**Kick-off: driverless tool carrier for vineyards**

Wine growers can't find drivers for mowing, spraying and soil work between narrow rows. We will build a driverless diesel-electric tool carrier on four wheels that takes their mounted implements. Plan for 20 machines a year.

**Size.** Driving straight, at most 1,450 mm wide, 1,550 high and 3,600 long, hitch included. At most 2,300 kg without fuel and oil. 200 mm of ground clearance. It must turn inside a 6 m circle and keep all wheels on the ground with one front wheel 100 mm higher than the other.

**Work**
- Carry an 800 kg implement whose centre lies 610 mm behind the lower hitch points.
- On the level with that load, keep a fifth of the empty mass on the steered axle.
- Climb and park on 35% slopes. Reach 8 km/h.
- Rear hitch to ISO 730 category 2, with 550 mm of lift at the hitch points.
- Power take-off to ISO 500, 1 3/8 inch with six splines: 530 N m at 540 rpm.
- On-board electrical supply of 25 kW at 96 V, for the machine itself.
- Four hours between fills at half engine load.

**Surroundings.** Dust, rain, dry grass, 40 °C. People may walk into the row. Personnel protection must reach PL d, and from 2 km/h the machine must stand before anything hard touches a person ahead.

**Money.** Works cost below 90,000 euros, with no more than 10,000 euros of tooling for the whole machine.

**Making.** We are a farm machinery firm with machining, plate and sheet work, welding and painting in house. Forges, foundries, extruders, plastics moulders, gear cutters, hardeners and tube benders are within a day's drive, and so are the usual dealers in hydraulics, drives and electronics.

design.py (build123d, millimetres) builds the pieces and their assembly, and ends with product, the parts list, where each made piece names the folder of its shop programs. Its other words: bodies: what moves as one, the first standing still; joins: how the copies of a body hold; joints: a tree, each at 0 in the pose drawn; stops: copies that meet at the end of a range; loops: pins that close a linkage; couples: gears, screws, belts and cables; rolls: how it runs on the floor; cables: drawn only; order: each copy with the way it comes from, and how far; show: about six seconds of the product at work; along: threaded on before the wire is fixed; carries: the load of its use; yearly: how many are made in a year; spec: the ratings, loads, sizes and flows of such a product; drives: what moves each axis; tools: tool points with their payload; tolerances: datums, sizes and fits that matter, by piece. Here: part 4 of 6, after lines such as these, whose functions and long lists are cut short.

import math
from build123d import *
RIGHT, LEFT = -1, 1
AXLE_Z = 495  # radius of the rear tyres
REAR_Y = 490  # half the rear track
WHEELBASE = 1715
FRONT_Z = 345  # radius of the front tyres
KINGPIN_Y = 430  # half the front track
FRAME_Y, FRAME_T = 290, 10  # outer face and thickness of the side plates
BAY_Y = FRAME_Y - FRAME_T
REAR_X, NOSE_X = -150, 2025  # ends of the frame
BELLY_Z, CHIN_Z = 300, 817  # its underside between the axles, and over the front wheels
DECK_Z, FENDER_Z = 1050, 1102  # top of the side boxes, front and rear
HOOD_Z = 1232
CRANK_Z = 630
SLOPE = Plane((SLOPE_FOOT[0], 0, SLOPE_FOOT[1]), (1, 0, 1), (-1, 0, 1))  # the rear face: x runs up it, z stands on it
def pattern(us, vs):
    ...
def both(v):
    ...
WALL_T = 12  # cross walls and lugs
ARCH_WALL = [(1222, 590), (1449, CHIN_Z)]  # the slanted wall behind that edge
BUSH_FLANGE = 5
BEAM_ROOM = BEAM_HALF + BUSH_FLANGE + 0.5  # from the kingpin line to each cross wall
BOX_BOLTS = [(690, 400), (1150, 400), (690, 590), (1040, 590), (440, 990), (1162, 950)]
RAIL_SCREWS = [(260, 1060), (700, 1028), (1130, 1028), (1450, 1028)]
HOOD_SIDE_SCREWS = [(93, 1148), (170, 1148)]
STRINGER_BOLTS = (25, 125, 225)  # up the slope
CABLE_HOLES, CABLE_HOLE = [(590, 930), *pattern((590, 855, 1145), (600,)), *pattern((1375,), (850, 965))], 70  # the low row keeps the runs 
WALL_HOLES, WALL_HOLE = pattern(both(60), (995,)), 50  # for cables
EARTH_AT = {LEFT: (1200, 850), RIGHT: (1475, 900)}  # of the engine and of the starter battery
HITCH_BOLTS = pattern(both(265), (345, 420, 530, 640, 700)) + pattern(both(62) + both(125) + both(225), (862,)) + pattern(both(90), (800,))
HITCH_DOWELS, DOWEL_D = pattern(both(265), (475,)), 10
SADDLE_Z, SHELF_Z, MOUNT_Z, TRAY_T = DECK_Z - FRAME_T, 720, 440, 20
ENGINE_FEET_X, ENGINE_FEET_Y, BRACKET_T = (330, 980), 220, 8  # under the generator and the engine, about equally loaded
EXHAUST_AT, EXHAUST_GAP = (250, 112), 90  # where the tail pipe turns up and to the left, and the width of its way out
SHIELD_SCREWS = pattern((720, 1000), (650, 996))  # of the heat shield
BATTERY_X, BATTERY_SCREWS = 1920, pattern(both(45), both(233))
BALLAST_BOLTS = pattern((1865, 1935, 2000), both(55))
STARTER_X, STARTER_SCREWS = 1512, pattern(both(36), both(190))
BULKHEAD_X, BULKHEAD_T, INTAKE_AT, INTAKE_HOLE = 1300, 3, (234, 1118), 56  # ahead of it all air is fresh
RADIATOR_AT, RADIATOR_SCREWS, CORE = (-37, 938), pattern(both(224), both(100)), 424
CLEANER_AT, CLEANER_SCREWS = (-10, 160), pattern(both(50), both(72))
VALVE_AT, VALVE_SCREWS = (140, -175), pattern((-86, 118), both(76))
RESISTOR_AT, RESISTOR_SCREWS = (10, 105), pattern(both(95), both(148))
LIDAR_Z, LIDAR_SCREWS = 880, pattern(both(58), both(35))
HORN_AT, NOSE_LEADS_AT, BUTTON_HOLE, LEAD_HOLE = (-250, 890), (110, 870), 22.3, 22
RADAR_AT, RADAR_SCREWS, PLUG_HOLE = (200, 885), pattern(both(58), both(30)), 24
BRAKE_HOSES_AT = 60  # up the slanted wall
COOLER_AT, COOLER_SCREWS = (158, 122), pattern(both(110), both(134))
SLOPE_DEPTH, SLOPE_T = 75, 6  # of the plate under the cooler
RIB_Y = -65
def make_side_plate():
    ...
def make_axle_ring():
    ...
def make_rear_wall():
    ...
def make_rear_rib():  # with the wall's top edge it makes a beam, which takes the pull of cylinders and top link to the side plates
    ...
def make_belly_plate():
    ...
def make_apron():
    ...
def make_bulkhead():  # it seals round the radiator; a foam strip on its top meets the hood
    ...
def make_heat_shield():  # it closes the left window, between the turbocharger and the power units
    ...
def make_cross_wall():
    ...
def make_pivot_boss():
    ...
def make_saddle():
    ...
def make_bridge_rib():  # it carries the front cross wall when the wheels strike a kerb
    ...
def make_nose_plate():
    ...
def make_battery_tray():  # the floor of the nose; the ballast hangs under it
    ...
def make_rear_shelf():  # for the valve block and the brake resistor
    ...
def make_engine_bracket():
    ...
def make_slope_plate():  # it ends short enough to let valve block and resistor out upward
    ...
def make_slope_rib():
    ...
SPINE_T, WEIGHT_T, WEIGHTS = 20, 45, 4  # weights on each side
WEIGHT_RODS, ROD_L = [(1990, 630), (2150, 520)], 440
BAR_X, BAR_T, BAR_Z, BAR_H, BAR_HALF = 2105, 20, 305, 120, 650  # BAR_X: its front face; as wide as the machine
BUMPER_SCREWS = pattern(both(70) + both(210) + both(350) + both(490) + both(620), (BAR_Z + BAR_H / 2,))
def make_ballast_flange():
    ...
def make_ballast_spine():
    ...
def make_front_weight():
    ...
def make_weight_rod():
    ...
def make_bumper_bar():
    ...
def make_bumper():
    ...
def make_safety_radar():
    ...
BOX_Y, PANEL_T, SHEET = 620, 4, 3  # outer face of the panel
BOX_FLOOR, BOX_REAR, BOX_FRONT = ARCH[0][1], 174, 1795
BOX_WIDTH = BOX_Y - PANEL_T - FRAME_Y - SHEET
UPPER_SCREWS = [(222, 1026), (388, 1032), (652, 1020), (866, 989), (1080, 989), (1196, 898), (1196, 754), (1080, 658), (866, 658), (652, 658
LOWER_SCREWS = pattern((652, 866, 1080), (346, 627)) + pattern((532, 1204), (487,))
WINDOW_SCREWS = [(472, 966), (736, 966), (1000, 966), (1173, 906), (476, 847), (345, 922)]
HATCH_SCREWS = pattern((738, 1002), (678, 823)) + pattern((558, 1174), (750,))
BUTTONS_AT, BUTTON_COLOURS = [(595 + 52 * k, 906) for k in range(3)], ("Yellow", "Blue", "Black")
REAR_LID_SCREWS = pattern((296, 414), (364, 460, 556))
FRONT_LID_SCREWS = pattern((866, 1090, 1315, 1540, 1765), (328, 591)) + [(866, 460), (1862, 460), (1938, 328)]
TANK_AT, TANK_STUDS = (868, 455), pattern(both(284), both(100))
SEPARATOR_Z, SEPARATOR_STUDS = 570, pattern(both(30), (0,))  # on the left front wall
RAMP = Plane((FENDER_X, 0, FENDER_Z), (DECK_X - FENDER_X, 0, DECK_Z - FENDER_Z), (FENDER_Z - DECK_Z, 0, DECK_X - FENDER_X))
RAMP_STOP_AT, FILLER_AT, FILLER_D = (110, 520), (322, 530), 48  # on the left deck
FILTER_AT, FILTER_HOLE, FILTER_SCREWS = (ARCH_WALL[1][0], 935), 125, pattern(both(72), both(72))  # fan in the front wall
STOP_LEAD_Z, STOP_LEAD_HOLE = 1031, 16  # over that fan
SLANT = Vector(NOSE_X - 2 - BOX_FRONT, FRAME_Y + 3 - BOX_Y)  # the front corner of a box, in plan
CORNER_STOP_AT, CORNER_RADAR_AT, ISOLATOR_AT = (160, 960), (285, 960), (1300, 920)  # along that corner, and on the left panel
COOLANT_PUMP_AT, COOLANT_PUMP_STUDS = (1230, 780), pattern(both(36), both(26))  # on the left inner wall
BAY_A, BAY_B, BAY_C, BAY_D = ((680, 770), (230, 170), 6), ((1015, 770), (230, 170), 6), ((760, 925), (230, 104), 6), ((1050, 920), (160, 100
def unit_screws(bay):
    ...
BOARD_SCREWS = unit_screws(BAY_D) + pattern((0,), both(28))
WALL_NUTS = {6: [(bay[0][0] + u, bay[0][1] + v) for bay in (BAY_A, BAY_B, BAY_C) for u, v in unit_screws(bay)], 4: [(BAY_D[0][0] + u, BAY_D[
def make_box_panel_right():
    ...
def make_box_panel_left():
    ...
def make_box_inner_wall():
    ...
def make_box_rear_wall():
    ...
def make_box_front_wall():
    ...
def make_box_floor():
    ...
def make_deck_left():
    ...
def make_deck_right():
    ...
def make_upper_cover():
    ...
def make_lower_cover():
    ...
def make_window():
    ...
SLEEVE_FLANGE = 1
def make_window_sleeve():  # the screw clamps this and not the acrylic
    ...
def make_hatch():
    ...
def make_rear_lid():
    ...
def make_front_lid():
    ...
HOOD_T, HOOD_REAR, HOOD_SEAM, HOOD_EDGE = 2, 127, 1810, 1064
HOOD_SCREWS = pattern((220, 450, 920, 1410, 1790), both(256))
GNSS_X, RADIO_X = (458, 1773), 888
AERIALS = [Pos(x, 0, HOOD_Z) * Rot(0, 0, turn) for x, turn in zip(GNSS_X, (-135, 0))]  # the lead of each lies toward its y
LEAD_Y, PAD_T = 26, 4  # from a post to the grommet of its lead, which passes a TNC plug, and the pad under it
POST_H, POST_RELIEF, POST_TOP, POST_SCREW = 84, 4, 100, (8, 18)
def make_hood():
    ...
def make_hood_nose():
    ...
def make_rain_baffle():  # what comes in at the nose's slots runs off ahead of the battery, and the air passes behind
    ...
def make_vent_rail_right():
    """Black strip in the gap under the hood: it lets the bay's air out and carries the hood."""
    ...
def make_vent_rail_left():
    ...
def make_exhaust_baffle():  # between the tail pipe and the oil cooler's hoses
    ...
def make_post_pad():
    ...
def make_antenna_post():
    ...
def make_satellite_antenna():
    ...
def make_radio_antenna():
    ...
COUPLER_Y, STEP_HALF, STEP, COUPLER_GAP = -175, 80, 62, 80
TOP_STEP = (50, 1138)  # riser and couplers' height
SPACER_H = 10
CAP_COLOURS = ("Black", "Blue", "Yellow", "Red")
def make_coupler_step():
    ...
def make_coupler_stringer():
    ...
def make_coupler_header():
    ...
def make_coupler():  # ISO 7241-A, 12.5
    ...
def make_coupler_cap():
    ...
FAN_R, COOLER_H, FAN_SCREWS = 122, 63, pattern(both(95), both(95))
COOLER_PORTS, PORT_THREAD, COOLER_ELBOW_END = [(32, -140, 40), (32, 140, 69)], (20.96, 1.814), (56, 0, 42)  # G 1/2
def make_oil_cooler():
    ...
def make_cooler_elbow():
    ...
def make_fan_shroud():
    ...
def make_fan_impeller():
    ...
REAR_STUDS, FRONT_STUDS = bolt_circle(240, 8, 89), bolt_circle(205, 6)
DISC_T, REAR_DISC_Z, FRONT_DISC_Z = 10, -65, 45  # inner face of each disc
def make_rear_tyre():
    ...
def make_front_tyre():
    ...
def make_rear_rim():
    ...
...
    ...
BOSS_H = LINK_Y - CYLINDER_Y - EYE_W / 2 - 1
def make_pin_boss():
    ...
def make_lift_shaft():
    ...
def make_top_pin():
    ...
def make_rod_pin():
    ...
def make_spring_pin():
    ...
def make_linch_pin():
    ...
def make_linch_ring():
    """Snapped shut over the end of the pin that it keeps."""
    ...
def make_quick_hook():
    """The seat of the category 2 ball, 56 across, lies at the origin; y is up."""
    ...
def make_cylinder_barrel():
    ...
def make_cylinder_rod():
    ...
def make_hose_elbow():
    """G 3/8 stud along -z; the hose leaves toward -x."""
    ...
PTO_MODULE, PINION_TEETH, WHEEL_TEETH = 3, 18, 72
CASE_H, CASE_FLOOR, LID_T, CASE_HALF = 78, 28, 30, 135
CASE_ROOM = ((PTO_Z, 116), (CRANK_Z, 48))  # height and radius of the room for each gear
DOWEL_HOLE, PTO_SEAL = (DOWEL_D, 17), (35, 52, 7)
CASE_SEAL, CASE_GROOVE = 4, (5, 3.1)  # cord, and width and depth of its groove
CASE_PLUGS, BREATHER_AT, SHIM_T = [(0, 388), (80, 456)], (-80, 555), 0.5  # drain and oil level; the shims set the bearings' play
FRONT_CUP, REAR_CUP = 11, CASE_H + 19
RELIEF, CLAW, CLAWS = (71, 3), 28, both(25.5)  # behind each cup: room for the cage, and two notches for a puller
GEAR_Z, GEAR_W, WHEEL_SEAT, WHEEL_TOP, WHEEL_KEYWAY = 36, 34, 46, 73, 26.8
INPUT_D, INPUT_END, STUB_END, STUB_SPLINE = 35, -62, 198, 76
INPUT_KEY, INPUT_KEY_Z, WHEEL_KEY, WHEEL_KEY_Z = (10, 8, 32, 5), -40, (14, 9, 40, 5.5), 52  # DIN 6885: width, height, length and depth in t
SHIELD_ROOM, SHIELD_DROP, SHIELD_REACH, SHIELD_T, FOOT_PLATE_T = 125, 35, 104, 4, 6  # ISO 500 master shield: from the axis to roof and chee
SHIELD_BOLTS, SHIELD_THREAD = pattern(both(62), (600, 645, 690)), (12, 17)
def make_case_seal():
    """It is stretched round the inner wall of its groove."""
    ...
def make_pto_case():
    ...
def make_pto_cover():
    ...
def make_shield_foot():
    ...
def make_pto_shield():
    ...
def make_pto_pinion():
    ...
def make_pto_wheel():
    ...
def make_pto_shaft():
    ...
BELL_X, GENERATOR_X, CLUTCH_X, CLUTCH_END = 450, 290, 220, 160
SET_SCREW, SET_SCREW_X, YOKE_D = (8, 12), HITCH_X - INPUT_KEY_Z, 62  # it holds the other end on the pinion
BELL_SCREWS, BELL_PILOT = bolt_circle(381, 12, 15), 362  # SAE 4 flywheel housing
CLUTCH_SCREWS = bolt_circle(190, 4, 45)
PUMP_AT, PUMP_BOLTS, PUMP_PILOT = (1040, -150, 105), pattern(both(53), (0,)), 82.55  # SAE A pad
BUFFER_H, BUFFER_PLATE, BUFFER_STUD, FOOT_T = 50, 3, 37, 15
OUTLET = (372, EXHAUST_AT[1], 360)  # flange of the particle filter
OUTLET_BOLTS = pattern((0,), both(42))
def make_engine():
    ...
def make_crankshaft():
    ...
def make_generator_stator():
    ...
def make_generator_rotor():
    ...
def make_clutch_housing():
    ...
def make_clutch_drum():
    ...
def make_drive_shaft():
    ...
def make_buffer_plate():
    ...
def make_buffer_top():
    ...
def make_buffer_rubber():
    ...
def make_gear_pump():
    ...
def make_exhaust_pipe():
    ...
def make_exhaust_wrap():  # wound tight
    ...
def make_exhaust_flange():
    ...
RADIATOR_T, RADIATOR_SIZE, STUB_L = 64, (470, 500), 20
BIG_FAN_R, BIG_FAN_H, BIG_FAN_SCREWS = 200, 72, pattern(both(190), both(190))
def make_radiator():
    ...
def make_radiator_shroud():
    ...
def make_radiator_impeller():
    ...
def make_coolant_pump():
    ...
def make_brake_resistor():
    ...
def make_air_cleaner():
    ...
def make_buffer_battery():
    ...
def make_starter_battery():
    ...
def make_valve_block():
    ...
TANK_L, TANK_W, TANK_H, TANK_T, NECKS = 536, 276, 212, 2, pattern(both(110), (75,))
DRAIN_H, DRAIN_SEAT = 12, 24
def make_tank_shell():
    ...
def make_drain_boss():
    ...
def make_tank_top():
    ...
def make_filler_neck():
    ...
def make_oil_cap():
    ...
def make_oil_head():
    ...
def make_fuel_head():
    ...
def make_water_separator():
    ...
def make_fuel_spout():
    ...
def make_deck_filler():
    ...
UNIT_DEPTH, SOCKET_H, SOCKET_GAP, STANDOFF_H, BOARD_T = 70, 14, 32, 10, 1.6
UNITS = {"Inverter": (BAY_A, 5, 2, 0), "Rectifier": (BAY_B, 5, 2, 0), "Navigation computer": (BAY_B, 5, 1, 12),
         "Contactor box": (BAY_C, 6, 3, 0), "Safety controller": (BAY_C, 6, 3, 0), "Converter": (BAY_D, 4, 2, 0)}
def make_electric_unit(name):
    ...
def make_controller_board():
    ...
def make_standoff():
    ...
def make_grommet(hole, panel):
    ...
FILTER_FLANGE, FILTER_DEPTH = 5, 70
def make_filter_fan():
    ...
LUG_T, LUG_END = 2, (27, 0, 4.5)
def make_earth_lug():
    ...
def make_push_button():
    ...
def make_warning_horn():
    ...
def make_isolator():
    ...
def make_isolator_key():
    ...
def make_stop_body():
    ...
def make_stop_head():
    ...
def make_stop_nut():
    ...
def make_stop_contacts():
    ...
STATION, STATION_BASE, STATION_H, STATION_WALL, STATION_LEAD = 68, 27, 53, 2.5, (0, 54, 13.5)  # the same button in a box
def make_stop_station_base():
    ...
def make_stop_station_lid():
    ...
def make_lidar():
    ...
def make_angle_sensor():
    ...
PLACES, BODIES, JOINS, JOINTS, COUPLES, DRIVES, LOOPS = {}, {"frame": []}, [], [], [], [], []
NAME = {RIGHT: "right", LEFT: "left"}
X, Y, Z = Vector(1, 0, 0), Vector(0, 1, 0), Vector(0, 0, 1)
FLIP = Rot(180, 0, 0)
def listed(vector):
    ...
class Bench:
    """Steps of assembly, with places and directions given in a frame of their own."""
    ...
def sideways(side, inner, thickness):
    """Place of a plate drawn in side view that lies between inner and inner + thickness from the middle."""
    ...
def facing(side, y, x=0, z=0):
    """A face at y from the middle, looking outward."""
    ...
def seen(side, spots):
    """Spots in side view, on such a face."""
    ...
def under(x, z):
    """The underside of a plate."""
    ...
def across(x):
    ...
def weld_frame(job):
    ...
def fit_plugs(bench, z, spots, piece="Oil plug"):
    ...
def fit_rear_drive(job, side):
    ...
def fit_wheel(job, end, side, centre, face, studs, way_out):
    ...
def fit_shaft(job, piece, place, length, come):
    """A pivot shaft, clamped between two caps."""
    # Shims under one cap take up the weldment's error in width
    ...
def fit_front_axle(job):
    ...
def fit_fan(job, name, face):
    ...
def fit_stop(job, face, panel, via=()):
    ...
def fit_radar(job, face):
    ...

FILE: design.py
APRON_GROMMET = Location(Plane((ARCH_WALL[0][0], 0, ARCH_WALL[0][1]), X + Z, Z - X)) * Pos(BRAKE_HOSES_AT, 0)


def fit_bay(job):
    """Valves and resistor at the rear; batteries, air cleaner and sensors in the fresh air ahead of the bulkhead."""
    for k, x in enumerate((WHEELBASE - BEAM_ROOM - WALL_T, WHEELBASE + BEAM_ROOM)):
        job.put("Wall grommet", *[across(x) * Pos(*spot) for spot in WALL_HOLES], come=[X * (80 * k - 40), Z * 400], snap=[f"Cross wall-{k + 1}"])
    job.put("Intake grommet", across(BULKHEAD_X) * Pos(*INTAKE_AT), come=[X * -40, Z * 400], snap=["Bulkhead-1"])
    job.put("Nose grommet", across(NOSE_X - 4) * Pos(*NOSE_LEADS_AT), come=X, snap=["Nose plate-1"])
    job.put("Apron grommet", APRON_GROMMET, come=X - Z, travel=100, snap=["Apron-1"])
    for side, (x, z) in EARTH_AT.items():
        earth = Location(Plane((x, side * BAY_Y, z), -X, Y * -side))
        job.fasten("Earth lug", earth)
        job.fasten("Bolt M8x12", earth * Pos(0, 0, LUG_T), travel=40)
    job.put("Heat shield", sideways(LEFT, BAY_Y - 2, 2), come=[Y * -20, Z * 700])
    job.fasten("Cap screw M6x10", facing(LEFT, BAY_Y - 2) * FLIP, seen(RIGHT, SHIELD_SCREWS))
    for piece, spot, screws, foot in (("Valve block", VALVE_AT, VALVE_SCREWS, 6), ("Brake resistor", RESISTOR_AT, RESISTOR_SCREWS, 4)):
        job.put(piece, Pos(*spot, SHELF_Z), come=[X * 280, Z * 600])
        job.fasten("Cap screw M6x16", Pos(*spot, SHELF_Z + foot), screws, travel=100, via=[X * 280, Z * 600])
    job.put("Lidar", across(NOSE_X) * Pos(0, LIDAR_Z), come=X)
    job.fasten("Cap screw M6x16", across(NOSE_X + 5) * Pos(0, LIDAR_Z), LIDAR_SCREWS)
    fit_radar(job, across(NOSE_X) * Pos(*RADAR_AT))
    job.put("Warning horn", across(NOSE_X) * Pos(*HORN_AT), come=X)
    job.fasten("Panel nut", across(NOSE_X - 4) * Pos(*HORN_AT) * FLIP, travel=30, via=[Z * 400])
    for piece, floor, screws in (("Starter battery", Pos(STARTER_X, 0, CHIN_Z + 5), STARTER_SCREWS), ("Buffer battery", Pos(BATTERY_X, 0, CHIN_Z + TRAY_T), BATTERY_SCREWS)):
        job.put(piece, floor)
        job.fasten("Cap screw M6x16", floor * Pos(0, 0, 4), screws)
    job.put("Air cleaner", Pos(WHEELBASE, 0, DECK_Z) * Pos(*CLEANER_AT))
    job.fasten("Cap screw M8x12", Pos(WHEELBASE, 0, DECK_Z + 4) * Pos(*CLEANER_AT), CLEANER_SCREWS)


RADIATOR = Location(Plane((BULKHEAD_X, *RADIATOR_AT), -Y, -X))


def fit_radiator(job):
    pack = Bench(RADIATOR)
    pack.put("Radiator")
    fan = pack.unit({"Radiator shroud": None, "Radiator impeller": "radiator fan"}, Pos(0, 0, RADIATOR_T))
    pack.fasten("Cap screw M6x12", Pos(0, 0, RADIATOR_T + 4), BIG_FAN_SCREWS, travel=80)
    job.add("radiator", pack, [X * -(STUB_L + 2), Z * 700])
    job.fasten("Cap screw M8x16", across(BULKHEAD_X + BULKHEAD_T) * Pos(*RADIATOR_AT), RADIATOR_SCREWS, via=[Z * 500])
    pack.hinge("radiator fan", "frame", (0, 0, RADIATOR_T + 30))
    DRIVES.append({"joint": "radiator fan", "by": fan, "rated": 2.6, "peak": 4, "speed": 3000 * 6})


def fit_engine(job):
    mounts = pattern(ENGINE_FEET_X, both(ENGINE_FEET_Y))
    for x, y in mounts:
        job.unit(dict.fromkeys(("Buffer plate", "Buffer rubber", "Buffer top")), Pos(x, y, MOUNT_Z), travel=900)
        job.fasten("Engine nut", Pos(0, y) * under(x, MOUNT_Z - BRACKET_T), travel=45, via=[Y * -y / 2, Z * 900])
    crank = Pos(0, 0, CRANK_Z)
    power = Bench(crank)
    engine = power.unit({"Engine": None, "Crankshaft": "engine"})
    power.unit({"Generator stator": None, "Generator rotor": "engine"}, come=-X)
    power.fasten("Cap screw M10x30", Location(Plane((BELL_X - 14, 0, 0), Y, -X)), BELL_SCREWS, travel=200)
    power.unit({"Clutch housing": None, "Clutch drum": "engine"}, come=-X)  # it frees the PTO from the engine; drawn engaged
    power.fasten("Cap screw M8x20", Location(Plane((GENERATOR_X - 10, 0, 0), Y, -X)), CLUTCH_SCREWS)
    pad = Location(Plane(PUMP_AT, Y, X))
    power.put("Gear pump", pad, come=X)
    power.fasten("Cap screw M10x30", pad * Pos(0, 0, 12), PUMP_BOLTS)
    job.add("engine set", power, Z, 1000)
    job.fasten("Engine nut", Pos(0, 0, MOUNT_Z + BUFFER_H + FOOT_T), mounts, via=[Z * 800])
    fit_radiator(job)
    job.hinge("engine", "frame", (BELL_X, 0, CRANK_Z), X)
    return engine


def fit_exhaust(job):
    exhaust, outlet = Bench(), Pos(0, 0, CRANK_Z) * Location(Plane(OUTLET, Y, -X))
    pipe = exhaust.put("Exhaust pipe")
    exhaust.put("Exhaust flange", outlet, come=X, weld=pipe)
    exhaust.put("Exhaust wrap")
    exhaust.steps[-1] = {"put": exhaust.steps[-1]["put"], "in_place": "wound"}
    job.add("exhaust", exhaust, [Y * -90, Z * 500])
    job.fasten("Cap screw M8x20", outlet * Pos(0, 0, 8), OUTLET_BOLTS, via=[Y * -80, Z * 500])


def fit_pto(job, engine):
    frame = Location(Plane((HITCH_X, 0, 0), -Y, -X))
    box, face = Bench(frame), Bench(frame)
    case = box.put("PTO case")
    shafts = {"engine": ("PTO pinion", Pos(0, CRANK_Z) * Rot(0, 0, -90)), "pto": ("PTO shaft", Pos(0, PTO_Z) * Rot(0, 0, 180 / WHEEL_TEETH))}
    # The cups are pressed into case and cover first, and the cones onto the shafts, so that no force passes through the rollers
    front, rear = Pos(0, 0, FRONT_CUP), Pos(0, 0, REAR_CUP) * FLIP
    box.put("Bearing cup 30208", *[place * front for piece, place in shafts.values()], press=case)
    for body, (piece, place) in shafts.items():
        line = Bench(frame * place, body)
        shaft = line.put(piece)
        if body == "pto":
            line.put("Wheel key", Location(Plane((WHEEL_SEAT / 2 - WHEEL_KEY[3], 0, WHEEL_KEY_Z), Z, X)), come=X, press=shaft)
            line.put("PTO wheel", come=-Z, press=shaft)
        line.put("Bearing cone 30208", front, come=-Z, travel=200, press=shaft)
        if body == "pto":
            line.put("Bearing cone 30208", rear, travel=200, press=shaft)
        box.add(f"{body} shaft", line)
    # The wheel has to pass the pinion's rear cone, so this one comes last; the pinion stands on the anvil with its input end
    box.put("Bearing cone 30208", shafts["engine"][1] * rear, travel=200, body="engine", press=["PTO pinion-1"])
    box.put("Dowel", *[Pos(x, y, CASE_H - 15) for x, y in CASE_DOWELS], press=case)
    box.put("Dowel", *[Pos(x, y, -15) for x, y in CASE_DOWELS], come=-Z, press=case)
    box.put("Case seal", Pos(0, 0, CASE_H - CASE_GROOVE[1] / 2))
    lid = Bench(frame)
    cover = lid.put("PTO cover")
    lid.put("Shim", *[Pos(0, z, REAR_CUP) for z, radius in CASE_ROOM], come=-Z)
    lid.put("Bearing cup 30208", *[shafts[body][1] * rear for body in ("pto", "engine")], come=-Z, press=cover)
    box.add("PTO cover with its cups", lid)
    fit_plugs(box, CASE_H + LID_T, CASE_PLUGS)
    fit_plugs(box, CASE_H + LID_T, [BREATHER_AT], "Breather")
    box.put("PTO seal", Pos(0, CRANK_Z, 0.5), come=-Z, press=case)
    box.put("PTO seal", Pos(0, PTO_Z, CASE_H + LID_T - 0.5) * FLIP, press=cover)
    box.put("Input key", shafts["engine"][1] * Location(Plane((INPUT_D / 2 - INPUT_KEY[3], 0, INPUT_KEY_Z), Z, X)), come=-Y, body="engine", press=["PTO pinion-1"])
    line = Bench(Pos(0, 0, CRANK_Z), "engine")
    line.steps = box.steps
    line.put("Drive shaft", come=X)
    line.fasten("Set screw M8x12", facing(LEFT, INPUT_D / 2 + SET_SCREW[1], SET_SCREW_X))
    job.add("PTO box", box, -X, 500)
    face.steps = job.steps
    face.fasten("Bolt M12x120", Pos(0, 0, CASE_H + LID_T), CASE_BOLTS)
    guard = Bench(frame * Pos(0, 0, CASE_H + LID_T))
    foot = guard.put("Shield foot")
    guard.put("PTO shield", Pos(0, 0, FOOT_PLATE_T), weld=foot)
    face.add("PTO shield with its foot", guard)
    face.fasten("Bolt M12x20", Pos(0, 0, CASE_H + LID_T + FOOT_PLATE_T), SHIELD_BOLTS)
    job.hinge("pto", "frame", (HITCH_X - GEAR_Z, 0, PTO_Z), X)
    COUPLES.append({"follows": "engine", "drive": "pto", "ratio": -WHEEL_TEETH / PINION_TEETH, "between": ["PTO pinion-1", "PTO wheel-1"]})
    DRIVES.append({"joint": "pto", "by": engine, "rated": 530, "peak": 640, "speed": 540 * 6})


ROD_AT = LINK_PLANE.from_local_coords(ROD_EYE)


def cylinder_place(side):
    top = Vector(CYLINDER_TOP[0], 0, CYLINDER_TOP[1])
    down = (ROD_AT - top).normalized()
    return Location(Plane(top + Y * side * CYLINDER_Y, down, Y.cross(down)))


def fit_top_pin(job, side, lug):
    head = facing(side, CYLINDER_Y + TOP_GRIP / 2, *CYLINDER_TOP) * Rot(0, 0, 90 * -side)
    job.put("Top pin", head, come=Y * side, travel=TOP_GRIP + TOP_TAIL + 5, press=[lug])
    top = Location(Plane((head * Pos(0, 0, CROSS_HOLE - TOP_GRIP - TOP_TAIL)).position + Z * (EYE_PIN - 0.1) / 2, X * -side, Z))
    job.unit({"Linch pin": None, "Linch ring": None}, top, travel=100)


def fit_rod_pin(job, side, link):
    along = LINK_PLANE.x_dir
    head = Location(Plane(ROD_AT + Y * side * (LINK_Y + LINK_T), along, Y * side))
    pin = job.put("Rod pin", head, come=Y * side, travel=ROD_GRIP + 25, body="lift", press=[link])
    end = (head * Pos(SPRING_PIN[1] / 2, 0, CROSS_HOLE - ROD_GRIP - ROD_TAIL)).position
    job.put("Spring pin", Location(Plane(end, Y, along)), come=along, body="lift", press=pin)


STOP_STATION = Location(Plane((HITCH_X, *STATION_AT), -Y, -X))


def fit_stop_station(job):
    job.put("Stop station base", STOP_STATION, come=-X)
    job.fasten("Cap screw M4x12", STOP_STATION * Pos(0, 0, STATION_WALL), STATION_SCREWS, travel=60)
    job.unit({"Stop station lid": None, "Stop station head": None}, STOP_STATION * Pos(0, 0, STATION_H), -X, 100)


def fit_hitch(job, engine):
    back, lugs = Bench(), {}
    plate = back.put("Hitch plate", across(HITCH_X))
    for piece, places in (("Top link plate", (26,)), ("Cylinder lug", (CYLINDER_Y - EYE_W / 2 - 1 - WALL_T, CYLINDER_Y + EYE_W / 2 + 1)), ("Pivot lug", (LUG_Y,))):
        for y in places:
            lugs[piece] = back.put(piece, *[sideways(side, y, WALL_T) for side in NAME], come=-X, weld=plate)
    for side, lug in zip(NAME, lugs["Pivot lug"]):
        back.put("Pivot boss", facing(side, LUG_Y, *LIFT_AT), come=Y * side, weld=[lug])
    job.put("Hitch dowel", *[across(HITCH_X) * Pos(*spot) for spot in HITCH_DOWELS], come=-X, press=["Rear wall-1"])
    job.add("hitch plate", back, -X)
    job.fasten("Bolt M12x25", Location(Plane((HITCH_X, 0, 0), -Y, -X)), HITCH_BOLTS)
    fit_pto(job, engine)

    lift = Bench(Location(LINK_PLANE), "lift")
    layer = lambda side, inner, thickness: Pos(0, 0, inner if side == LEFT else -inner - thickness)
    outward = lambda side: Location(Plane((0, 0, 0), X, Z * side))
    tube = lift.put("Cross tube")
    ears, links = [], []
    for side in NAME:
        ears += lift.put("Link ear", layer(side, CYLINDER_Y - EYE_W / 2 - 1 - WALL_T, WALL_T), come=Z * side, weld=tube)
    for side in NAME:
        arm = Bench(lift.frame, "lift")
        links += arm.put("Lower link", layer(side, LINK_Y, LINK_T))
        arm.put("Pin boss", layer(side, LINK_Y - BOSS_H, BOSS_H) * Pos(*ROD_EYE), come=-Z * side, weld=links[-1:])
        arm.put("Hook plate", layer(side, LINK_Y + LINK_T, DOUBLER_T), come=Z * side, weld=links[-1:])
        arm.put("Hook strap", *[outward(side) * Pos(u, 0, LINK_Y + LINK_T) for u in STRAPS], come=Z * side, weld=links[-1:])
        arm.put("Link cheek", layer(side, LINK_Y - CHEEK_T, CHEEK_T), come=-Z * side, weld=links[-1:])
        lift.add(f"{NAME[side]} link", arm, Z * side)
        JOINS.append([links[-1], tube[0], "weld"])
    lift.put("Link brace", Location(Plane.XZ.offset(-LINK_EDGE)), come=-Y, weld=links + ears)
    for side, link in zip(NAME, links):
        lift.put("Pivot bush", outward(side) * Pos(0, 0, LINK_Y + LINK_T + BUSH_FLANGE) * FLIP, come=Z * side, press=[link])
    lift.put("Grease nipple", across(TUBE_D / 2), come=X)
    job.hinge("lift", "frame", (LIFT_AT[0], 0, LIFT_AT[1]), Y, range=list(LIFT_RANGE))

    for (side, name), lug in zip(NAME.items(), lugs["Cylinder lug"]):
        barrel, piston = f"cylinder {name}", f"piston {name}"
        ram = Bench(cylinder_place(side), barrel)
        out = (ROD_AT + Y * side * CYLINDER_Y - ram.frame.position).length - CYLINDER_CLOSED
        parts = [ram.copy("Cylinder barrel", Location(), barrel), ram.copy("Cylinder rod", Pos(out, 0), piston)]
        ram.step(parts, Z, 0)
        ram.put("Hose elbow", *[Pos(x, 0, 40) for x in CYLINDER_PORTS])
        job.add(barrel, ram, -X)
        fit_top_pin(job, side, lug)
        ram.hinge(barrel, "frame", axis=Y)
        JOINTS.append({"name": piston, "type": "slide", "on": barrel, "moves": piston, "at": ram.point(CYLINDER_CLOSED, 0, 0), "axis": ram.way(X), "range": [-out, STROKE - out]})
        LOOPS.append({"between": [piston, "lift"], "at": listed(ROD_AT + Y * side * CYLINDER_Y), "axis": [0, 1, 0]})
    job.add("lift frame", lift, -X)
    fit_shaft(job, "Lift shaft", facing(RIGHT, 0, *LIFT_AT), LIFT_SHAFT, -Y)
    for side, link in zip(NAME, links):
        fit_rod_pin(job, side, link)
    fit_stop_station(job)
    lift.steps = job.steps
    for side in NAME:
        lift.put("Quick hook", layer(side, LINK_Y + LINK_T + DOUBLER_T, HOOK_T) * Pos(LINK, 0), come=X)
        lift.fasten("Bolt M20x60", outward(side) * Pos(0, 0, LINK_Y + LINK_T + DOUBLER_T + HOOK_T), HOOK_BOLTS)
    lift.put("Angle sensor", Pos(*SENSOR_AT, -LINK_Y), come=[Z * 100, X * 400])
    lift.fasten("Cap screw M6x12", Pos(*SENSOR_AT, 4 - LINK_Y), SENSOR_SCREWS, travel=100, via=[X * 400])
    # Both cylinders pull, 22.6 kN each at 180 bar, where "by" names one; the brake is the load-holding valve
    # In work the float valve lets the links follow the ground; lowering presses with 30 bar, 2.9 kN at the hooks, under half of what lifts the rear axle
    DRIVES.append({"joint": "lift", "by": parts, "rated": 5200, "peak": 6500, "speed": 24, "brake": True})


LIDS = (("Rear lid", FENDER_Z, REAR_LID_SCREWS), ("Front lid", DECK_Z, FRONT_LID_SCREWS))
FITTED = {RIGHT: ("Inverter", "Navigation computer", "Safety controller"), LEFT: ("Inverter", "Rectifier", "Contactor box", "Converter")}


RAMP_STOP, ISOLATOR = Location(RAMP) * Pos(*RAMP_STOP_AT), facing(LEFT, BOX_Y, *ISOLATOR_AT)
COOLANT_PUMP = facing(LEFT, FRAME_Y + SHEET, *COOLANT_PUMP_AT)


SEPARATOR = Location(Plane((ARCH_WALL[0][0] - SHEET, FRAME_Y + SHEET + BOX_WIDTH / 2, SEPARATOR_Z), -Y, -X))


def on_corner(side, spot):
    along = Vector(SLANT.X, side * SLANT.Y).normalized()
    return Location(Plane(Vector(BOX_FRONT, side * BOX_Y, spot[1]) + along * spot[0], along, (-SLANT.Y, side * SLANT.X, 0)))


def corner_stop(side):
    return on_corner(side, CORNER_STOP_AT) * Rot(0, 0, -90 * side)

def weld_box(side):
    name, inner, out = NAME[side], FRAME_Y + SHEET, Y * side
    box = Bench()
    wall = box.nutted("Box inner wall", sideways(side, FRAME_Y, SHEET), *[(d, facing(side, FRAME_Y) * FLIP, seen(-side, spots)) for d, spots in WALL_NUTS.items()])
    if side == LEFT:
        box.put("Clinch stud", *[COOLANT_PUMP * Pos(*spot, -SHEET) for spot in COOLANT_PUMP_STUDS], come=-out, press=wall)
    ends = box.put("Box rear wall", sideways(side, inner, BOX_WIDTH), come=out, weld=wall)
    vent = across(FILTER_AT[0]) * Pos(side * (inner + BOX_WIDTH / 2), FILTER_AT[1])
    ends += box.nutted("Box front wall", sideways(side, inner, BOX_WIDTH), (4, vent * Pos(0, 0, -SHEET) * FLIP, FILTER_SCREWS), come=out, weld=wall)
    if side == LEFT:
        box.put("Clinch stud", *[SEPARATOR * Pos(*spot, -SHEET) for spot in SEPARATOR_STUDS], come=X, press=ends[1:])
    bottom = Bench()
    floor = bottom.put("Box floor", level(side, BOX_FLOOR, SHEET), weld=wall + ends)
    bottom.put("Clinch stud", *[Pos(TANK_AT[0] + x, side * TANK_AT[1] + y, BOX_FLOOR) for x, y in TANK_STUDS], come=-Z, press=floor)
    box.add(f"{name} floor", bottom, out)
    cover_nuts = (6, facing(side, BOX_Y - PANEL_T) * FLIP, seen(-side, LOWER_SCREWS + UPPER_SCREWS))
    radar = on_corner(side, CORNER_RADAR_AT)
    panel = box.nutted(f"Box panel {name}", Location(Plane.XZ.offset(-side * BOX_Y)), cover_nuts, (6, radar * Pos(0, 0, -PANEL_T) * FLIP, RADAR_SCREWS), come=out, weld=ends + floor)
    box.nutted(f"Deck {name}", Location(), *[(6, under(0, z - SHEET), [(x, -side * y) for x, y in screws]) for piece, z, screws in LIDS], weld=wall + panel + ends)

    box.put("Grommet", *[sideways(side, FRAME_Y, SHEET) * Pos(*spot) for spot in CABLE_HOLES], come=-out, snap=wall)
    box.put("Filter fan", vent, come=X, travel=100)
    box.fasten("Cap screw M4x12", vent * Pos(0, 0, FILTER_FLANGE), FILTER_SCREWS)
    box.put("Stop grommet", vent * Pos(0, STOP_LEAD_Z - FILTER_AT[1], -SHEET), come=X, travel=100, snap=ends[1:])
    fit_stop(box, corner_stop(side), PANEL_T, [Z * -400])
    fit_radar(box, radar)
    if side == LEFT:
        fit_stop(box, RAMP_STOP, SHEET, [Z * -90, out * 400])
        box.put("Isolator", ISOLATOR, come=[out * -130, Z * 400])
        box.fasten("Panel nut", ISOLATOR)
        box.put("Isolator key", ISOLATOR, come=out)
        box.put("Deck filler", Location(RAMP) * Pos(*FILLER_AT), come=RAMP.z_dir)
        box.fasten("Filler nut", Location(RAMP) * Pos(*FILLER_AT, -SHEET) * FLIP, travel=90, via=[out * 400])
    return box


def fit_tank(job, side):
    """Fuel on the left, hydraulic oil on the right."""
    out, middle = Y * side, Pos(TANK_AT[0], side * TANK_AT[1], BOX_FLOOR + SHEET)
    tank = Bench(middle * Rot(0, 0, 90 - 90 * side))
    shell = tank.put("Tank shell")
    top = tank.put("Tank top", weld=shell)
    tank.put("Filler neck", *[Pos(x, y, TANK_H) for x, y in NECKS], weld=top)
    tank.put("Drain boss", come=-Z, weld=shell)
    job.add(f"{NAME[side]} tank", tank, [Z * (26 + DRAIN_H), out * 400])
    job.fasten("Sealing ring", middle * under(0, -DRAIN_H))
    job.fasten("Oil plug", middle * under(0, -DRAIN_H - SEALING_RING_T))
    job.fasten("Tank nut", middle * Pos(0, 0, TANK_T), TANK_STUDS, travel=45, via=[out * 400])
    filler, head = ("Fuel spout", "Fuel head") if side == LEFT else ("Oil cap", "Oil head")
    job.put(filler, Pos(neck(side, 0)), come=[Z * 230, out * 400])
    job.put(head, Pos(neck(side, 1)), travel=800)


def neck(side, k):
    return Vector(TANK_AT[0] + NECKS[k][0], side * (TANK_AT[1] + NECKS[k][1]), BOX_FLOOR + SHEET + TANK_H)


def level(side, z, thickness):
    """Place of a plate drawn in plan for the left side."""
    return Pos(0, 0, z) if side == LEFT else under(0, z + thickness)


def fit_side_box(job, side):
    name, inner, out = NAME[side], FRAME_Y + SHEET, Y * side
    job.add(f"{name} box", weld_box(side), out)
    job.fasten("Box bolt", facing(side, inner), seen(side, BOX_BOLTS), travel=400)  # their teeth bite into masked faces, and so earth the box
    if side == LEFT:
        job.put("Coolant pump", COOLANT_PUMP, come=[out * 120, Z * 400])
        job.fasten("Tank nut", COOLANT_PUMP * Pos(0, 0, 4), COOLANT_PUMP_STUDS, travel=120, via=[Z * 400])
        job.put("Water separator", SEPARATOR, come=[X * -60, out * 400])
        job.fasten("Tank nut", SEPARATOR * Pos(0, 0, 4), SEPARATOR_STUDS, travel=90, via=[out * 400])
    for piece in FITTED[side]:
        bay = UNITS[piece][0]
        job.put(piece, facing(side, inner, *bay[0]), come=[out * 100, Z * -60, out * 300] if bay == BAY_C else out)
        job.fasten(f"Cap screw M{bay[2]}x12", facing(side, inner + 4, *bay[0]), unit_screws(bay))
    if side == RIGHT:
        job.fasten("Standoff", facing(side, inner, *BAY_D[0]), BOARD_SCREWS)
        job.put("Controller board", facing(side, inner + STANDOFF_H, *BAY_D[0]), come=out)
        job.fasten("Cap screw M4x8", facing(side, inner + STANDOFF_H + BOARD_T, *BAY_D[0]), BOARD_SCREWS)
    fit_tank(job, side)

    # Covers and lids are bedded on sealing tape; the tape is left out
    job.put("Lower cover", sideways(side, BOX_Y, SHEET), come=out)
    door = Bench()
    door.nutted("Upper cover", sideways(side, BOX_Y, SHEET), (6, facing(side, BOX_Y) * FLIP, seen(-side, WINDOW_SCREWS + HATCH_SCREWS)))
    for colour, spot in zip(BUTTON_COLOURS, BUTTONS_AT):
        door.put(f"{colour} button", facing(side, BOX_Y + SHEET, *spot), come=out)
        door.fasten("Panel nut", facing(side, BOX_Y, *spot) * FLIP, travel=45)
    job.add(f"{name} upper cover", door, out)
    job.fasten("Button screw M6x12", facing(side, BOX_Y + SHEET), seen(side, LOWER_SCREWS + UPPER_SCREWS))
    for piece in ("Window", "Hatch"):
        job.put(piece, sideways(side, BOX_Y + SHEET, SHEET), come=out)
    job.fasten("Button screw M6x10", facing(side, BOX_Y + 2 * SHEET), seen(side, HATCH_SCREWS))
    job.fasten("Window sleeve", facing(side, BOX_Y + 2 * SHEET), seen(side, WINDOW_SCREWS))
    job.fasten("Button screw M6x12", facing(side, BOX_Y + 2 * SHEET + SLEEVE_FLANGE), seen(side, WINDOW_SCREWS))
    for piece, z, screws in LIDS:
        job.put(piece, level(side, z, 2))
        job.fasten("Button screw M6x10", Pos(0, 0, z + 2), [(x, side * y) for x, y in screws])


def coupler_place(row, column):
    return Location(Plane((TOP_STEP[0] - STEP * row, COUPLER_Y + column * COUPLER_GAP / 2, TOP_STEP[1] - STEP * row), Y, -X))


def fit_slope(job):
    slope, stair = Location(SLOPE), Bench()
    cooler = Bench(slope * Pos(*COOLER_AT, -SLOPE_DEPTH))
    cooler.put("Oil cooler")
    cooler.put("Cooler elbow", *[Pos(spot) for spot in COOLER_PORTS])
    fit_fan(cooler, "cooler fan", Pos(0, 0, COOLER_H))
    job.add("oil cooler", cooler, SLOPE.z_dir)
    job.fasten("Cap screw M6x10", cooler.frame * Pos(0, 0, 3), COOLER_SCREWS, travel=150)

    rail = slope * Pos(STRINGER_BOLTS[1], COUPLER_Y, SPACER_H)
    rails, steps = stair.put("Coupler stringer", rail), []
    for row in range(4):
        steps += stair.put("Coupler step", Pos(TOP_STEP[0] - STEP * row, COUPLER_Y, TOP_STEP[1] - STEP * row), come=-Y, weld=rails)
    stair.put("Coupler header", across(TOP_STEP[0] + 30) * Pos(COUPLER_Y, TOP_STEP[1] + STEP / 2), weld=steps[:1])
    stair.put("Coupler stringer", rail * Rot(0, 0, 180), come=-Y, weld=steps)
    for row in range(4):
        places = [coupler_place(row, column) for column in both(1)]
        couplers = stair.put("Coupler", *places, come=-X)
        stair.put("Coupler nut", *[place * Pos(0, 0, -SHEET) * FLIP for place in places], come=X)
        for place, coupler in zip(places, couplers):
            stair.put(f"{CAP_COLOURS[row]} cap", place * Pos(0, 0, 64) * Rot(0, 0, 90), come=-X, press=[coupler])
    spots = pattern(STRINGER_BOLTS, (FRAME_T / 2 - FRAME_Y, RIB_Y))
    job.fasten("Spacer", slope, spots)
    job.add("couplers", stair, SLOPE.z_dir)
    job.fasten("Bolt M5x20", slope * Pos(0, 0, SPACER_H + SHEET), spots)


def fit_hood(job):
    for side, name in NAME.items():
        side_rail = Bench()
        rail = side_rail.put(f"Vent rail {name}")
        side_rail.fasten("Clinch nut M6", under(0, HOOD_Z - HOOD_T - SHEET), [(x, y) for x, y in HOOD_SCREWS if y * side < 0], press=rail)
        if side == LEFT:
            side_rail.put("Exhaust baffle", across(EXHAUST_AT[0] - EXHAUST_GAP / 2 - 10), come=-X, weld=rail)
        job.add(f"{name} vent rail", side_rail)
        job.fasten("Cap screw M8x12", facing(side, BAY_Y - SHEET) * FLIP, seen(-side, RAIL_SCREWS), travel=55, via=[Z * 300])
    fit_exhaust(job)
    hood = Bench()
    top = hood.put("Hood")
    hood.put("Hood nose", come=X, weld=top)
    hood.put("Rain baffle", come=-Z, weld=top)
    hood.put("Post pad", *[aerial * Pos(0, 0, -HOOD_T) for aerial in AERIALS], come=-Z, weld=top)
    hood.put("Lead grommet", *[aerial * Pos(0, LEAD_Y, -HOOD_T) for aerial in AERIALS], snap=top)
    hood.put("Antenna post", *AERIALS, travel=25)
    hood.fasten("Cap screw M8x20", under(0, HOOD_Z - HOOD_T - PAD_T), [(x, 0) for x in GNSS_X])
    hood.put("Satellite antenna", *[aerial * Pos(0, 0, POST_H) for aerial in AERIALS], travel=25)
    hood.put("Radio antenna", Pos(RADIO_X, 0, HOOD_Z))
    hood.fasten("Panel nut", Pos(RADIO_X, 0, HOOD_Z - HOOD_T) * FLIP)
    job.add("hood", hood, [(X + Z) * 50, Z * 400])
    job.fasten("Button screw M6x10", Pos(0, 0, HOOD_Z), HOOD_SCREWS)
    for side in NAME:
        job.fasten("Button screw M6x10", facing(side, FRAME_Y + HOOD_T), seen(side, HOOD_SIDE_SCREWS))


def fit_ballast(job):
    nose = Bench()
    flange = nose.put("Ballast flange", Pos(0, 0, CHIN_Z))
    spine = nose.put("Ballast spine", Location(Plane.XZ.offset(-SPINE_T / 2)), come=-Z, weld=flange)
    nose.put("Bumper bar", across(BAR_X), come=X, weld=spine)
    nose.put("Bumper", Pos(BAR_X, 0), come=X)
    nose.fasten("Cap screw M6x30", Location(Plane((BAR_X - BAR_T, 0, 0), -Y, -X)), BUMPER_SCREWS)
    job.add("ballast carrier", nose, X, 700)
    job.fasten("Bolt M16x35", under(0, CHIN_Z - SPINE_T), BALLAST_BOLTS)
    job.put("Weight rod", *[facing(LEFT, ROD_L / 2, *spot) for spot in WEIGHT_RODS], come=Y, travel=700)
    for side in NAME:
        for inner in [SPINE_T / 2 + k * WEIGHT_T for k in range(WEIGHTS)]:
            job.put("Front weight", sideways(side, inner, WEIGHT_T), come=[Y * side * (ROD_L / 2 + 5 - inner), X * 600])
        job.fasten("Weight nut", facing(side, SPINE_T / 2 + WEIGHTS * WEIGHT_T), seen(side, WEIGHT_RODS), travel=40)


def copies(piece, shape):
    return [place * shape for place in PLACES[piece]]


job = Bench()
side_plates = weld_frame(job)
for side in NAME:
    fit_rear_drive(job, side)
beam_top = fit_front_axle(job)
fit_bay(job)
fit_hitch(job, fit_engine(job))
fit_slope(job)
for side in NAME:
    fit_side_box(job, side)
fit_hood(job)
wheels = [fit_wheel(job, "Rear", side, facing(side, REAR_Y, 0, AXLE_Z), Pos(0, 0, REAR_DISC_Z + DISC_T), REAR_STUDS, [Y * side * 400]) for side in NAME]
wheels += [fit_wheel(job, "Front", side, facing(side, KINGPIN_Y, WHEELBASE, FRONT_Z), Pos(0, 0, FRONT_DISC_Z) * FLIP, FRONT_STUDS, [Y * -side * 250, X * 900]) for side in NAME]
fit_ballast(job)

if __name__ == "__main__":
    assembly = Compound(children=[
        *copies("Belly plate", make_belly_plate()),  # Belly plate
        *copies("Side plate", make_side_plate()),  # Side plate
        *copies("Axle ring", make_axle_ring()),  # Axle ring
        *copies("Engine bracket", make_engine_bracket()),  # Engine bracket
        *copies("Rear wall", make_rear_wall()),  # Rear wall
        *copies("Rear rib", make_rear_rib()),  # Rear rib
        *copies("Cross wall", make_cross_wall()),  # Cross wall
        *copies("Pivot boss", make_pivot_boss()),  # Pivot boss
        *copies("Apron", make_apron()),  # Apron
        *copies("Clinch nut M6", make_clinch_nut(6)),  # Clinch nut M6
        *copies("Saddle", make_saddle()),  # Saddle
        *copies("Bridge rib", make_bridge_rib()),  # Bridge rib
        *copies("Bulkhead", make_bulkhead()),  # Bulkhead
        *copies("Nose plate", make_nose_plate()),  # Nose plate
        *copies("Battery tray", make_battery_tray()),  # Battery tray
        *copies("Rear shelf", make_rear_shelf()),  # Rear shelf
        *copies("Slope plate", make_slope_plate()),  # Slope plate
        *copies("Slope rib", make_slope_rib()),  # Slope rib
        *copies("Spindle", make_spindle()),  # Spindle
        *copies("Flange seal", make_o_ring(*FLANGE_SEAL)),  # Flange seal
        *copies("Traction reducer", make_traction_reducer()),  # Traction reducer
        *copies("Traction reducer output", make_traction_output()),  # Traction reducer output
        *copies("Traction motor stator", make_traction_stator()),  # Traction motor stator
        *copies("Traction motor rotor", make_traction_rotor()),  # Traction motor rotor
        *copies("Traction brake", make_traction_brake()),  # Traction brake
        *copies("Traction encoder", make_traction_encoder()),  # Traction encoder
        *copies("Cap screw M10x40", make_screw("Cap screw", 10, 40)),  # Cap screw M10x40
        *copies("Bolt M16x45", make_screw("Bolt", 16, 45)),  # Bolt M16x45
        *copies("Rear hub", make_rear_hub()),  # Rear hub
        *copies("Bearing cup 30216", make_bearing_cup(30216)),  # Bearing cup 30216
        *copies("Bearing cone 30216", make_bearing_cone(30216)),  # Bearing cone 30216
        *copies("Hub seal", make_lip_seal(SPINDLE_SEAL, 140, 12)),  # Hub seal
        *copies("Spindle spacer", make_spindle_spacer()),  # Spindle spacer
        *copies("Wheel stud", make_wheel_stud()),  # Wheel stud
        *copies("Hub ring seal", make_o_ring(O_RING_D, 2)),  # Hub ring seal
        *copies("Ring dowel", make_pin(8, 20)),  # Ring dowel
        *copies("Spindle washer", make_tab_washer(75)),  # Spindle washer
        *copies("Spindle nut", make_slotted_nut(75)),  # Spindle nut
        *copies("Carrier", make_carrier()),  # Carrier
        *copies("Planet pin", make_planet_pin()),  # Planet pin
        *copies("Carrier dowel", make_pin(8, 20)),  # Carrier dowel
        *copies("Carrier circlip", make_circlip(CLIP_SEAT, 6, 2)),  # Carrier circlip
        *copies("Thrust washer", make_ring(PIN_D + 0.1, 38, WASHER_T)),  # Thrust washer
        *copies("Planet", make_planet()),  # Planet
        *copies("Needle bearing cup", make_needle_bearing_cup()),  # Needle bearing cup
        *copies("Needle bearing cage", make_needle_bearing_cage()),  # Needle bearing cage
        *copies("Carrier plate", make_carrier_plate()),  # Carrier plate
        *copies("Sun shaft", make_sun_shaft()),  # Sun shaft
        *copies("Ring gear", make_ring_gear()),  # Ring gear
        *copies("Hub cover", make_hub_cover()),  # Hub cover
        *copies("Thrust button", make_thrust_button()),  # Thrust button
        *copies("Sealing ring", make_sealing_ring()),  # Sealing ring
        *copies("Oil plug", make_oil_plug()),  # Oil plug
        *copies("Cap screw M8x110", make_screw("Cap screw", 8, 110)),  # Cap screw M8x110
        *copies("Tow cap", make_tow_cap()),  # Tow cap
        *copies("Tow cap seal", make_o_ring(TOW_RING_D, 2)),  # Tow cap seal
        *copies("Button screw M5x12", make_screw("Button screw", 5, 12)),  # Button screw M5x12
        *copies("Beam plate", make_beam_plate()),  # Beam plate
        *copies("Beam web", make_beam_web()),  # Beam web
        *copies("Pivot tube", make_pivot_tube()),  # Pivot tube
        *copies("Pivot bush", make_pivot_bush()),  # Pivot bush
        *copies("Grease nipple", make_grease_nipple()),  # Grease nipple
        *copies("Kingpin housing", make_kingpin_housing()),  # Kingpin housing
        *copies("Bearing cup 30212", make_bearing_cup(30212)),  # Bearing cup 30212
        *copies("Bearing cone 30212", make_bearing_cone(30212)),  # Bearing cone 30212
        *copies("Kingpin seal", make_lip_seal(90, 110, 12)),  # Kingpin seal
        *copies("Kingpin spacer", make_kingpin_spacer()),  # Kingpin spacer
        *copies("Stub spacer", make_stub_spacer()),  # Stub spacer
        *copies("Kingpin", make_kingpin()),  # Kingpin
        *copies("Kingpin washer", make_tab_washer(55)),  # Kingpin washer
        *copies("Kingpin nut", make_slotted_nut(55)),  # Kingpin nut
        *copies("Steering reducer", make_steering_reducer()),  # Steering reducer
        *copies("Steering reducer output", make_steering_output()),  # Steering reducer output
        *copies("Steering motor stator", make_steering_stator()),  # Steering motor stator
        *copies("Steering motor rotor", make_steering_rotor()),  # Steering motor rotor
        *copies("Steering encoder", make_steering_encoder()),  # Steering encoder
        *copies("Cap screw M12x40", make_screw("Cap screw", 12, 40)),  # Cap screw M12x40
        *copies("Steering arm", make_steering_arm()),  # Steering arm
        *copies("Arm doubler", make_arm_doubler()),  # Arm doubler
        *copies("Stub axle", make_stub_axle()),  # Stub axle
        *copies("Front brake", make_front_brake()),  # Front brake
        *copies("Front brake rotor", make_front_brake_rotor()),  # Front brake rotor
        *copies("Bolt M12x65", make_screw("Bolt", 12, 65)),  # Bolt M12x65
        *copies("Bolt M12x60", make_screw("Bolt", 12, 60)),  # Bolt M12x60
        *copies("Front hub", make_front_hub()),  # Front hub
        *copies("Brake dowel", make_pin(*BRAKE_DOWEL)),  # Brake dowel
        *copies("Hub cap", make_hub_cap()),  # Hub cap
        *copies("Cap screw M6x12", make_screw("Cap screw", 6, 12)),  # Cap screw M6x12
        *copies("Axle shaft", make_axle_shaft()),  # Axle shaft
        *copies("Shaft cap", make_shaft_cap()),  # Shaft cap
        *copies("Bolt M12x25", make_screw("Bolt", 12, 25)),  # Bolt M12x25
        *copies("Wall grommet", make_grommet(WALL_HOLE, WALL_T)),  # Wall grommet
        *copies("Intake grommet", make_grommet(INTAKE_HOLE, BULKHEAD_T)),  # Intake grommet
        *copies("Nose grommet", make_grommet(LEAD_HOLE, 4)),  # Nose grommet
        *copies("Apron grommet", make_grommet(LEAD_HOLE, 5)),  # Apron grommet
        *copies("Earth lug", make_earth_lug()),  # Earth lug
        *copies("Bolt M8x12", make_screw("Bolt", 8, 12)),  # Bolt M8x12
        *copies("Valve block", make_valve_block()),  # Valve block
        *copies("Heat shield", make_heat_shield()),  # Heat shield
        *copies("Brake resistor", make_brake_resistor()),  # Brake resistor
        *copies("Cap screw M8x16", make_screw("Cap screw", 8, 16)),  # Cap screw M8x16
        *copies("Starter battery", make_starter_battery()),  # Starter battery
        *copies("Cap screw M6x16", make_screw("Cap screw", 6, 16)),  # Cap screw M6x16
        *copies("Air cleaner", make_air_cleaner()),  # Air cleaner
        *copies("Cap screw M8x12", make_screw("Cap screw", 8, 12)),  # Cap screw M8x12
        *copies("Lidar", make_lidar()),  # Lidar
        *copies("Warning horn", make_warning_horn()),  # Warning horn
        *copies("Stop body", make_stop_body()),  # Stop body
        *copies("Stop head", make_stop_head()),  # Stop head
        *copies("Stop nut", make_stop_nut()),  # Stop nut
        *copies("Stop contacts", make_stop_contacts()),  # Stop contacts
        *copies("Radiator", make_radiator()),  # Radiator
        *copies("Radiator shroud", make_radiator_shroud()),  # Radiator shroud
        *copies("Radiator impeller", make_radiator_impeller()),  # Radiator impeller
        *copies("Fan shroud", make_fan_shroud()),  # Fan shroud
        *copies("Fan impeller", make_fan_impeller()),  # Fan impeller
        *copies("Buffer plate", make_buffer_plate()),  # Buffer plate
        *copies("Buffer rubber", make_buffer_rubber()),  # Buffer rubber
        *copies("Buffer top", make_buffer_top()),  # Buffer top
        *copies("Engine nut", make_lock_nut(12, 18, 10.8)),  # Engine nut
        *copies("Engine", make_engine()),  # Engine
        *copies("Crankshaft", make_crankshaft()),  # Crankshaft
        *copies("Generator stator", make_generator_stator()),  # Generator stator
        *copies("Generator rotor", make_generator_rotor()),  # Generator rotor
        *copies("Cap screw M10x30", make_screw("Cap screw", 10, 30)),  # Cap screw M10x30
        *copies("Clutch housing", make_clutch_housing()),  # Clutch housing
        *copies("Clutch drum", make_clutch_drum()),  # Clutch drum
        *copies("Cap screw M8x20", make_screw("Cap screw", 8, 20)),  # Cap screw M8x20
        *copies("Gear pump", make_gear_pump()),  # Gear pump
        *copies("Buffer battery", make_buffer_battery()),  # Buffer battery
        *copies("Exhaust pipe", make_exhaust_pipe()),  # Exhaust pipe
        *copies("Exhaust flange", make_exhaust_flange()),  # Exhaust flange
        *copies("Exhaust wrap", make_exhaust_wrap()),  # Exhaust wrap
        *copies("Drive shaft", make_drive_shaft()),  # Drive shaft
        *copies("Set screw M8x12", make_set_screw(*SET_SCREW)),  # Set screw M8x12
        *copies("Hitch plate", make_hitch_plate()),  # Hitch plate
        *copies("Top link plate", make_top_link_plate()),  # Top link plate
        *copies("Cylinder lug", make_cylinder_lug()),  # Cylinder lug
        *copies("Pivot lug", make_pivot_lug()),  # Pivot lug
        *copies("Hitch dowel", make_pin(DOWEL_D, 2 * WALL_T)),  # Hitch dowel
        *copies("PTO case", make_pto_case()),  # PTO case
        *copies("PTO pinion", make_pto_pinion()),  # PTO pinion
        *copies("Bearing cup 30208", make_bearing_cup(30208)),  # Bearing cup 30208
        *copies("Bearing cone 30208", make_bearing_cone(30208)),  # Bearing cone 30208
        *copies("PTO shaft", make_pto_shaft()),  # PTO shaft
        *copies("Wheel key", make_key(*WHEEL_KEY)),  # Wheel key
        *copies("PTO wheel", make_pto_wheel()),  # PTO wheel
        *copies("Dowel", make_pin(10, 30)),  # Dowel
        *copies("Shim", make_ring(RELIEF[0], 79.8, SHIM_T)),  # Shim
        *copies("Case seal", make_case_seal()),  # Case seal
        *copies("PTO cover", make_pto_cover()),  # PTO cover
        *copies("Breather", make_breather()),  # Breather
        *copies("Shield foot", make_shield_foot()),  # Shield foot
        *copies("PTO seal", make_lip_seal(*PTO_SEAL)),  # PTO seal
        *copies("Input key", make_key(*INPUT_KEY)),  # Input key
        *copies("Bolt M12x120", make_screw("Bolt", 12, 120)),  # Bolt M12x120
        *copies("PTO shield", make_pto_shield()),  # PTO shield
        *copies("Bolt M12x20", make_screw("Bolt", 12, 20)),  # Bolt M12x20
        *copies("Cross tube", make_cross_tube()),  # Cross tube
        *copies("Link ear", make_link_ear()),  # Link ear
        *copies("Lower link", make_lower_link()),  # Lower link
        *copies("Pin boss", make_pin_boss()),  # Pin boss
        *copies("Hook plate", make_hook_plate()),  # Hook plate
        *copies("Hook strap", make_hook_strap()),  # Hook strap
        *copies("Link cheek", make_link_cheek()),  # Link cheek
        *copies("Link brace", make_link_brace()),  # Link brace
        *copies("Lift shaft", make_lift_shaft()),  # Lift shaft
        *copies("Cylinder barrel", make_cylinder_barrel()),  # Cylinder barrel
        *copies("Cylinder rod", make_cylinder_rod()),  # Cylinder rod
        *copies("Hose elbow", make_hose_elbow()),  # Hose elbow
        *copies("Top pin", make_top_pin()),  # Top pin
        *copies("Linch pin", make_linch_pin()),  # Linch pin
        *copies("Linch ring", make_linch_ring()),  # Linch ring
        *copies("Spring pin", make_spring_pin()),  # Spring pin
        *copies("Rod pin", make_rod_pin()),  # Rod pin
        *copies("Quick hook", make_quick_hook()),  # Quick hook
        *copies("Bolt M20x60", make_screw("Bolt", 20, 60)),  # Bolt M20x60
        *copies("Angle sensor", make_angle_sensor()),  # Angle sensor
        *copies("Stop station base", make_stop_station_base()),  # Stop station base
        *copies("Stop station lid", make_stop_station_lid()),  # Stop station lid
        *copies("Stop station head", make_stop_head()),  # Stop station head
        *copies("Oil cooler", make_oil_cooler()),  # Oil cooler
        *copies("Cooler elbow", make_cooler_elbow()),  # Cooler elbow
        *copies("Cap screw M6x10", make_screw("Cap screw", 6, 10)),  # Cap screw M6x10
        *copies("Coupler stringer", make_coupler_stringer()),  # Coupler stringer
        *copies("Coupler step", make_coupler_step()),  # Coupler step
        *copies("Coupler header", make_coupler_header()),  # Coupler header
        *copies("Coupler", make_coupler()),  # Coupler
        *copies("Coupler nut", make_nut(22, 30, 8)),  # Coupler nut
        *copies("Black cap", make_coupler_cap()),  # Black cap
        *copies("Blue cap", make_coupler_cap()),  # Blue cap
        *copies("Yellow cap", make_coupler_cap()),  # Yellow cap
        *copies("Red cap", make_coupler_cap()),  # Red cap
        *copies("Spacer", make_ring(5.3, 10, SPACER_H)),  # Spacer
        *copies("Bolt M5x20", make_screw("Bolt", 5, 20)),  # Bolt M5x20
        *copies("Box inner wall", make_box_inner_wall()),  # Box inner wall
        *copies("Clinch nut M4", make_clinch_nut(4)),  # Clinch nut M4
        *copies("Box rear wall", make_box_rear_wall()),  # Box rear wall
        *copies("Box front wall", make_box_front_wall()),  # Box front wall
        *copies("Box floor", make_box_floor()),  # Box floor
        *copies("Clinch stud", make_clinch_stud()),  # Clinch stud
        *copies("Box panel right", make_box_panel_right()),  # Box panel right
        *copies("Deck right", make_deck_right()),  # Deck right
        *copies("Grommet", make_grommet(CABLE_HOLE, SHEET)),  # Grommet
        *copies("Stop grommet", make_grommet(STOP_LEAD_HOLE, SHEET)),  # Stop grommet
        *copies("Filter fan", make_filter_fan()),  # Filter fan
        *copies("Cap screw M4x12", make_screw("Cap screw", 4, 12)),  # Cap screw M4x12
        *copies("Box bolt", make_box_bolt()),  # Box bolt

        *copies("Inverter", make_electric_unit("Inverter")),  # Inverter
        *copies("Navigation computer", make_electric_unit("Navigation computer")),  # Navigation computer
        *copies("Safety controller", make_electric_unit("Safety controller")),  # Safety controller
        *copies("Standoff", make_standoff()),  # Standoff
        *copies("Controller board", make_controller_board()),  # Controller board
        *copies("Cap screw M4x8", make_screw("Cap screw", 4, 8)),  # Cap screw M4x8
        *copies("Tank shell", make_tank_shell()),  # Tank shell
        *copies("Tank top", make_tank_top()),  # Tank top
        *copies("Filler neck", make_filler_neck()),  # Filler neck
        *copies("Drain boss", make_drain_boss()),  # Drain boss
        *copies("Tank nut", make_lock_nut(6, 10, 5.2)),  # Tank nut
        *copies("Oil cap", make_oil_cap()),  # Oil cap
        *copies("Oil head", make_oil_head()),  # Oil head
        *copies("Lower cover", make_lower_cover()),  # Lower cover
        *copies("Upper cover", make_upper_cover()),  # Upper cover
        *copies("Yellow button", make_push_button()),  # Yellow button
        *copies("Panel nut", make_nut(22, 26, 5)),  # Panel nut
        *copies("Blue button", make_push_button()),  # Blue button
        *copies("Black button", make_push_button()),  # Black button
        *copies("Button screw M6x12", make_screw("Button screw", 6, 12)),  # Button screw M6x12
        *copies("Window", make_window()),  # Window
        *copies("Hatch", make_hatch()),  # Hatch
        *copies("Button screw M6x10", make_screw("Button screw", 6, 10)),  # Button screw M6x10
        *copies("Window sleeve", make_window_sleeve()),  # Window sleeve
        *copies("Rear lid", make_rear_lid()),  # Rear lid
        *copies("Front lid", make_front_lid()),  # Front lid
        *copies("Box panel left", make_box_panel_left()),  # Box panel left
        *copies("Deck left", make_deck_left()),  # Deck left
        *copies("Isolator", make_isolator()),  # Isolator
        *copies("Isolator key", make_isolator_key()),  # Isolator key
        *copies("Coolant pump", make_coolant_pump()),  # Coolant pump
        *copies("Deck filler", make_deck_filler()),  # Deck filler
        *copies("Filler nut", make_nut(FILLER_D, 58, 8)),  # Filler nut
        *copies("Rectifier", make_electric_unit("Rectifier")),  # Rectifier
        *copies("Contactor box", make_electric_unit("Contactor box")),  # Contactor box
        *copies("Converter", make_electric_unit("Converter")),  # Converter
        *copies("Fuel spout", make_fuel_spout()),  # Fuel spout
        *copies("Fuel head", make_fuel_head()),  # Fuel head
        *copies("Water separator", make_water_separator()),  # Water separator
        *copies("Vent rail right", make_vent_rail_right()),  # Vent rail right
        *copies("Vent rail left", make_vent_rail_left()),  # Vent rail left
        *copies("Exhaust baffle", make_exhaust_baffle()),  # Exhaust baffle
        *copies("Hood", make_hood()),  # Hood
        *copies("Hood nose", make_hood_nose()),  # Hood nose
        *copies("Rain baffle", make_rain_baffle()),  # Rain baffle
        *copies("Post pad", make_post_pad()),  # Post pad
        *copies("Lead grommet", make_grommet(LEAD_HOLE, HOOD_T)),  # Lead grommet
        *copies("Antenna post", make_antenna_post()),  # Antenna post
        *copies("Satellite antenna", make_satellite_antenna()),  # Satellite antenna
        *copies("Radio antenna", make_radio_antenna()),  # Radio antenna
        *copies("Rear rim", make_rear_rim()),  # Rear rim
        *copies("Rear tyre", make_rear_tyre()),  # Rear tyre
        *copies("Wheel nut", make_wheel_nut()),  # Wheel nut
        *copies("Front rim", make_front_rim()),  # Front rim
        *copies("Front tyre", make_front_tyre()),  # Front tyre
        *copies("Ballast flange", make_ballast_flange()),  # Ballast flange
        *copies("Ballast spine", make_ballast_spine()),  # Ballast spine
        *copies("Bumper bar", make_bumper_bar()),  # Bumper bar
        *copies("Bumper", make_bumper()),  # Bumper
        *copies("Cap screw M6x30", make_screw("Cap screw", 6, 30)),  # Cap screw M6x30
        *copies("Safety radar", make_safety_radar()),  # Safety radar
        *copies("Bolt M16x35", make_screw("Bolt", 16, 35)),  # Bolt M16x35
        *copies("Weight rod", make_weight_rod()),  # Weight rod
        *copies("Front weight", make_front_weight()),  # Front weight
        *copies("Weight nut", make_lock_nut(20, 30, 18)),  # Weight nut
    ])


S235, S355, ALLOY, CASE_STEEL, IRON = "mild steel S235", "structural steel S355", "alloy steel 42CrMo4", "case-hardening steel 16MnCr5", "ductile iron"
WHITE, YELLOW, BLACK, OILED, ZINC = "#dfe3e6 paint", "#e2ae12 paint", "#1d1e20 paint", "bright steel", "zinc steel"
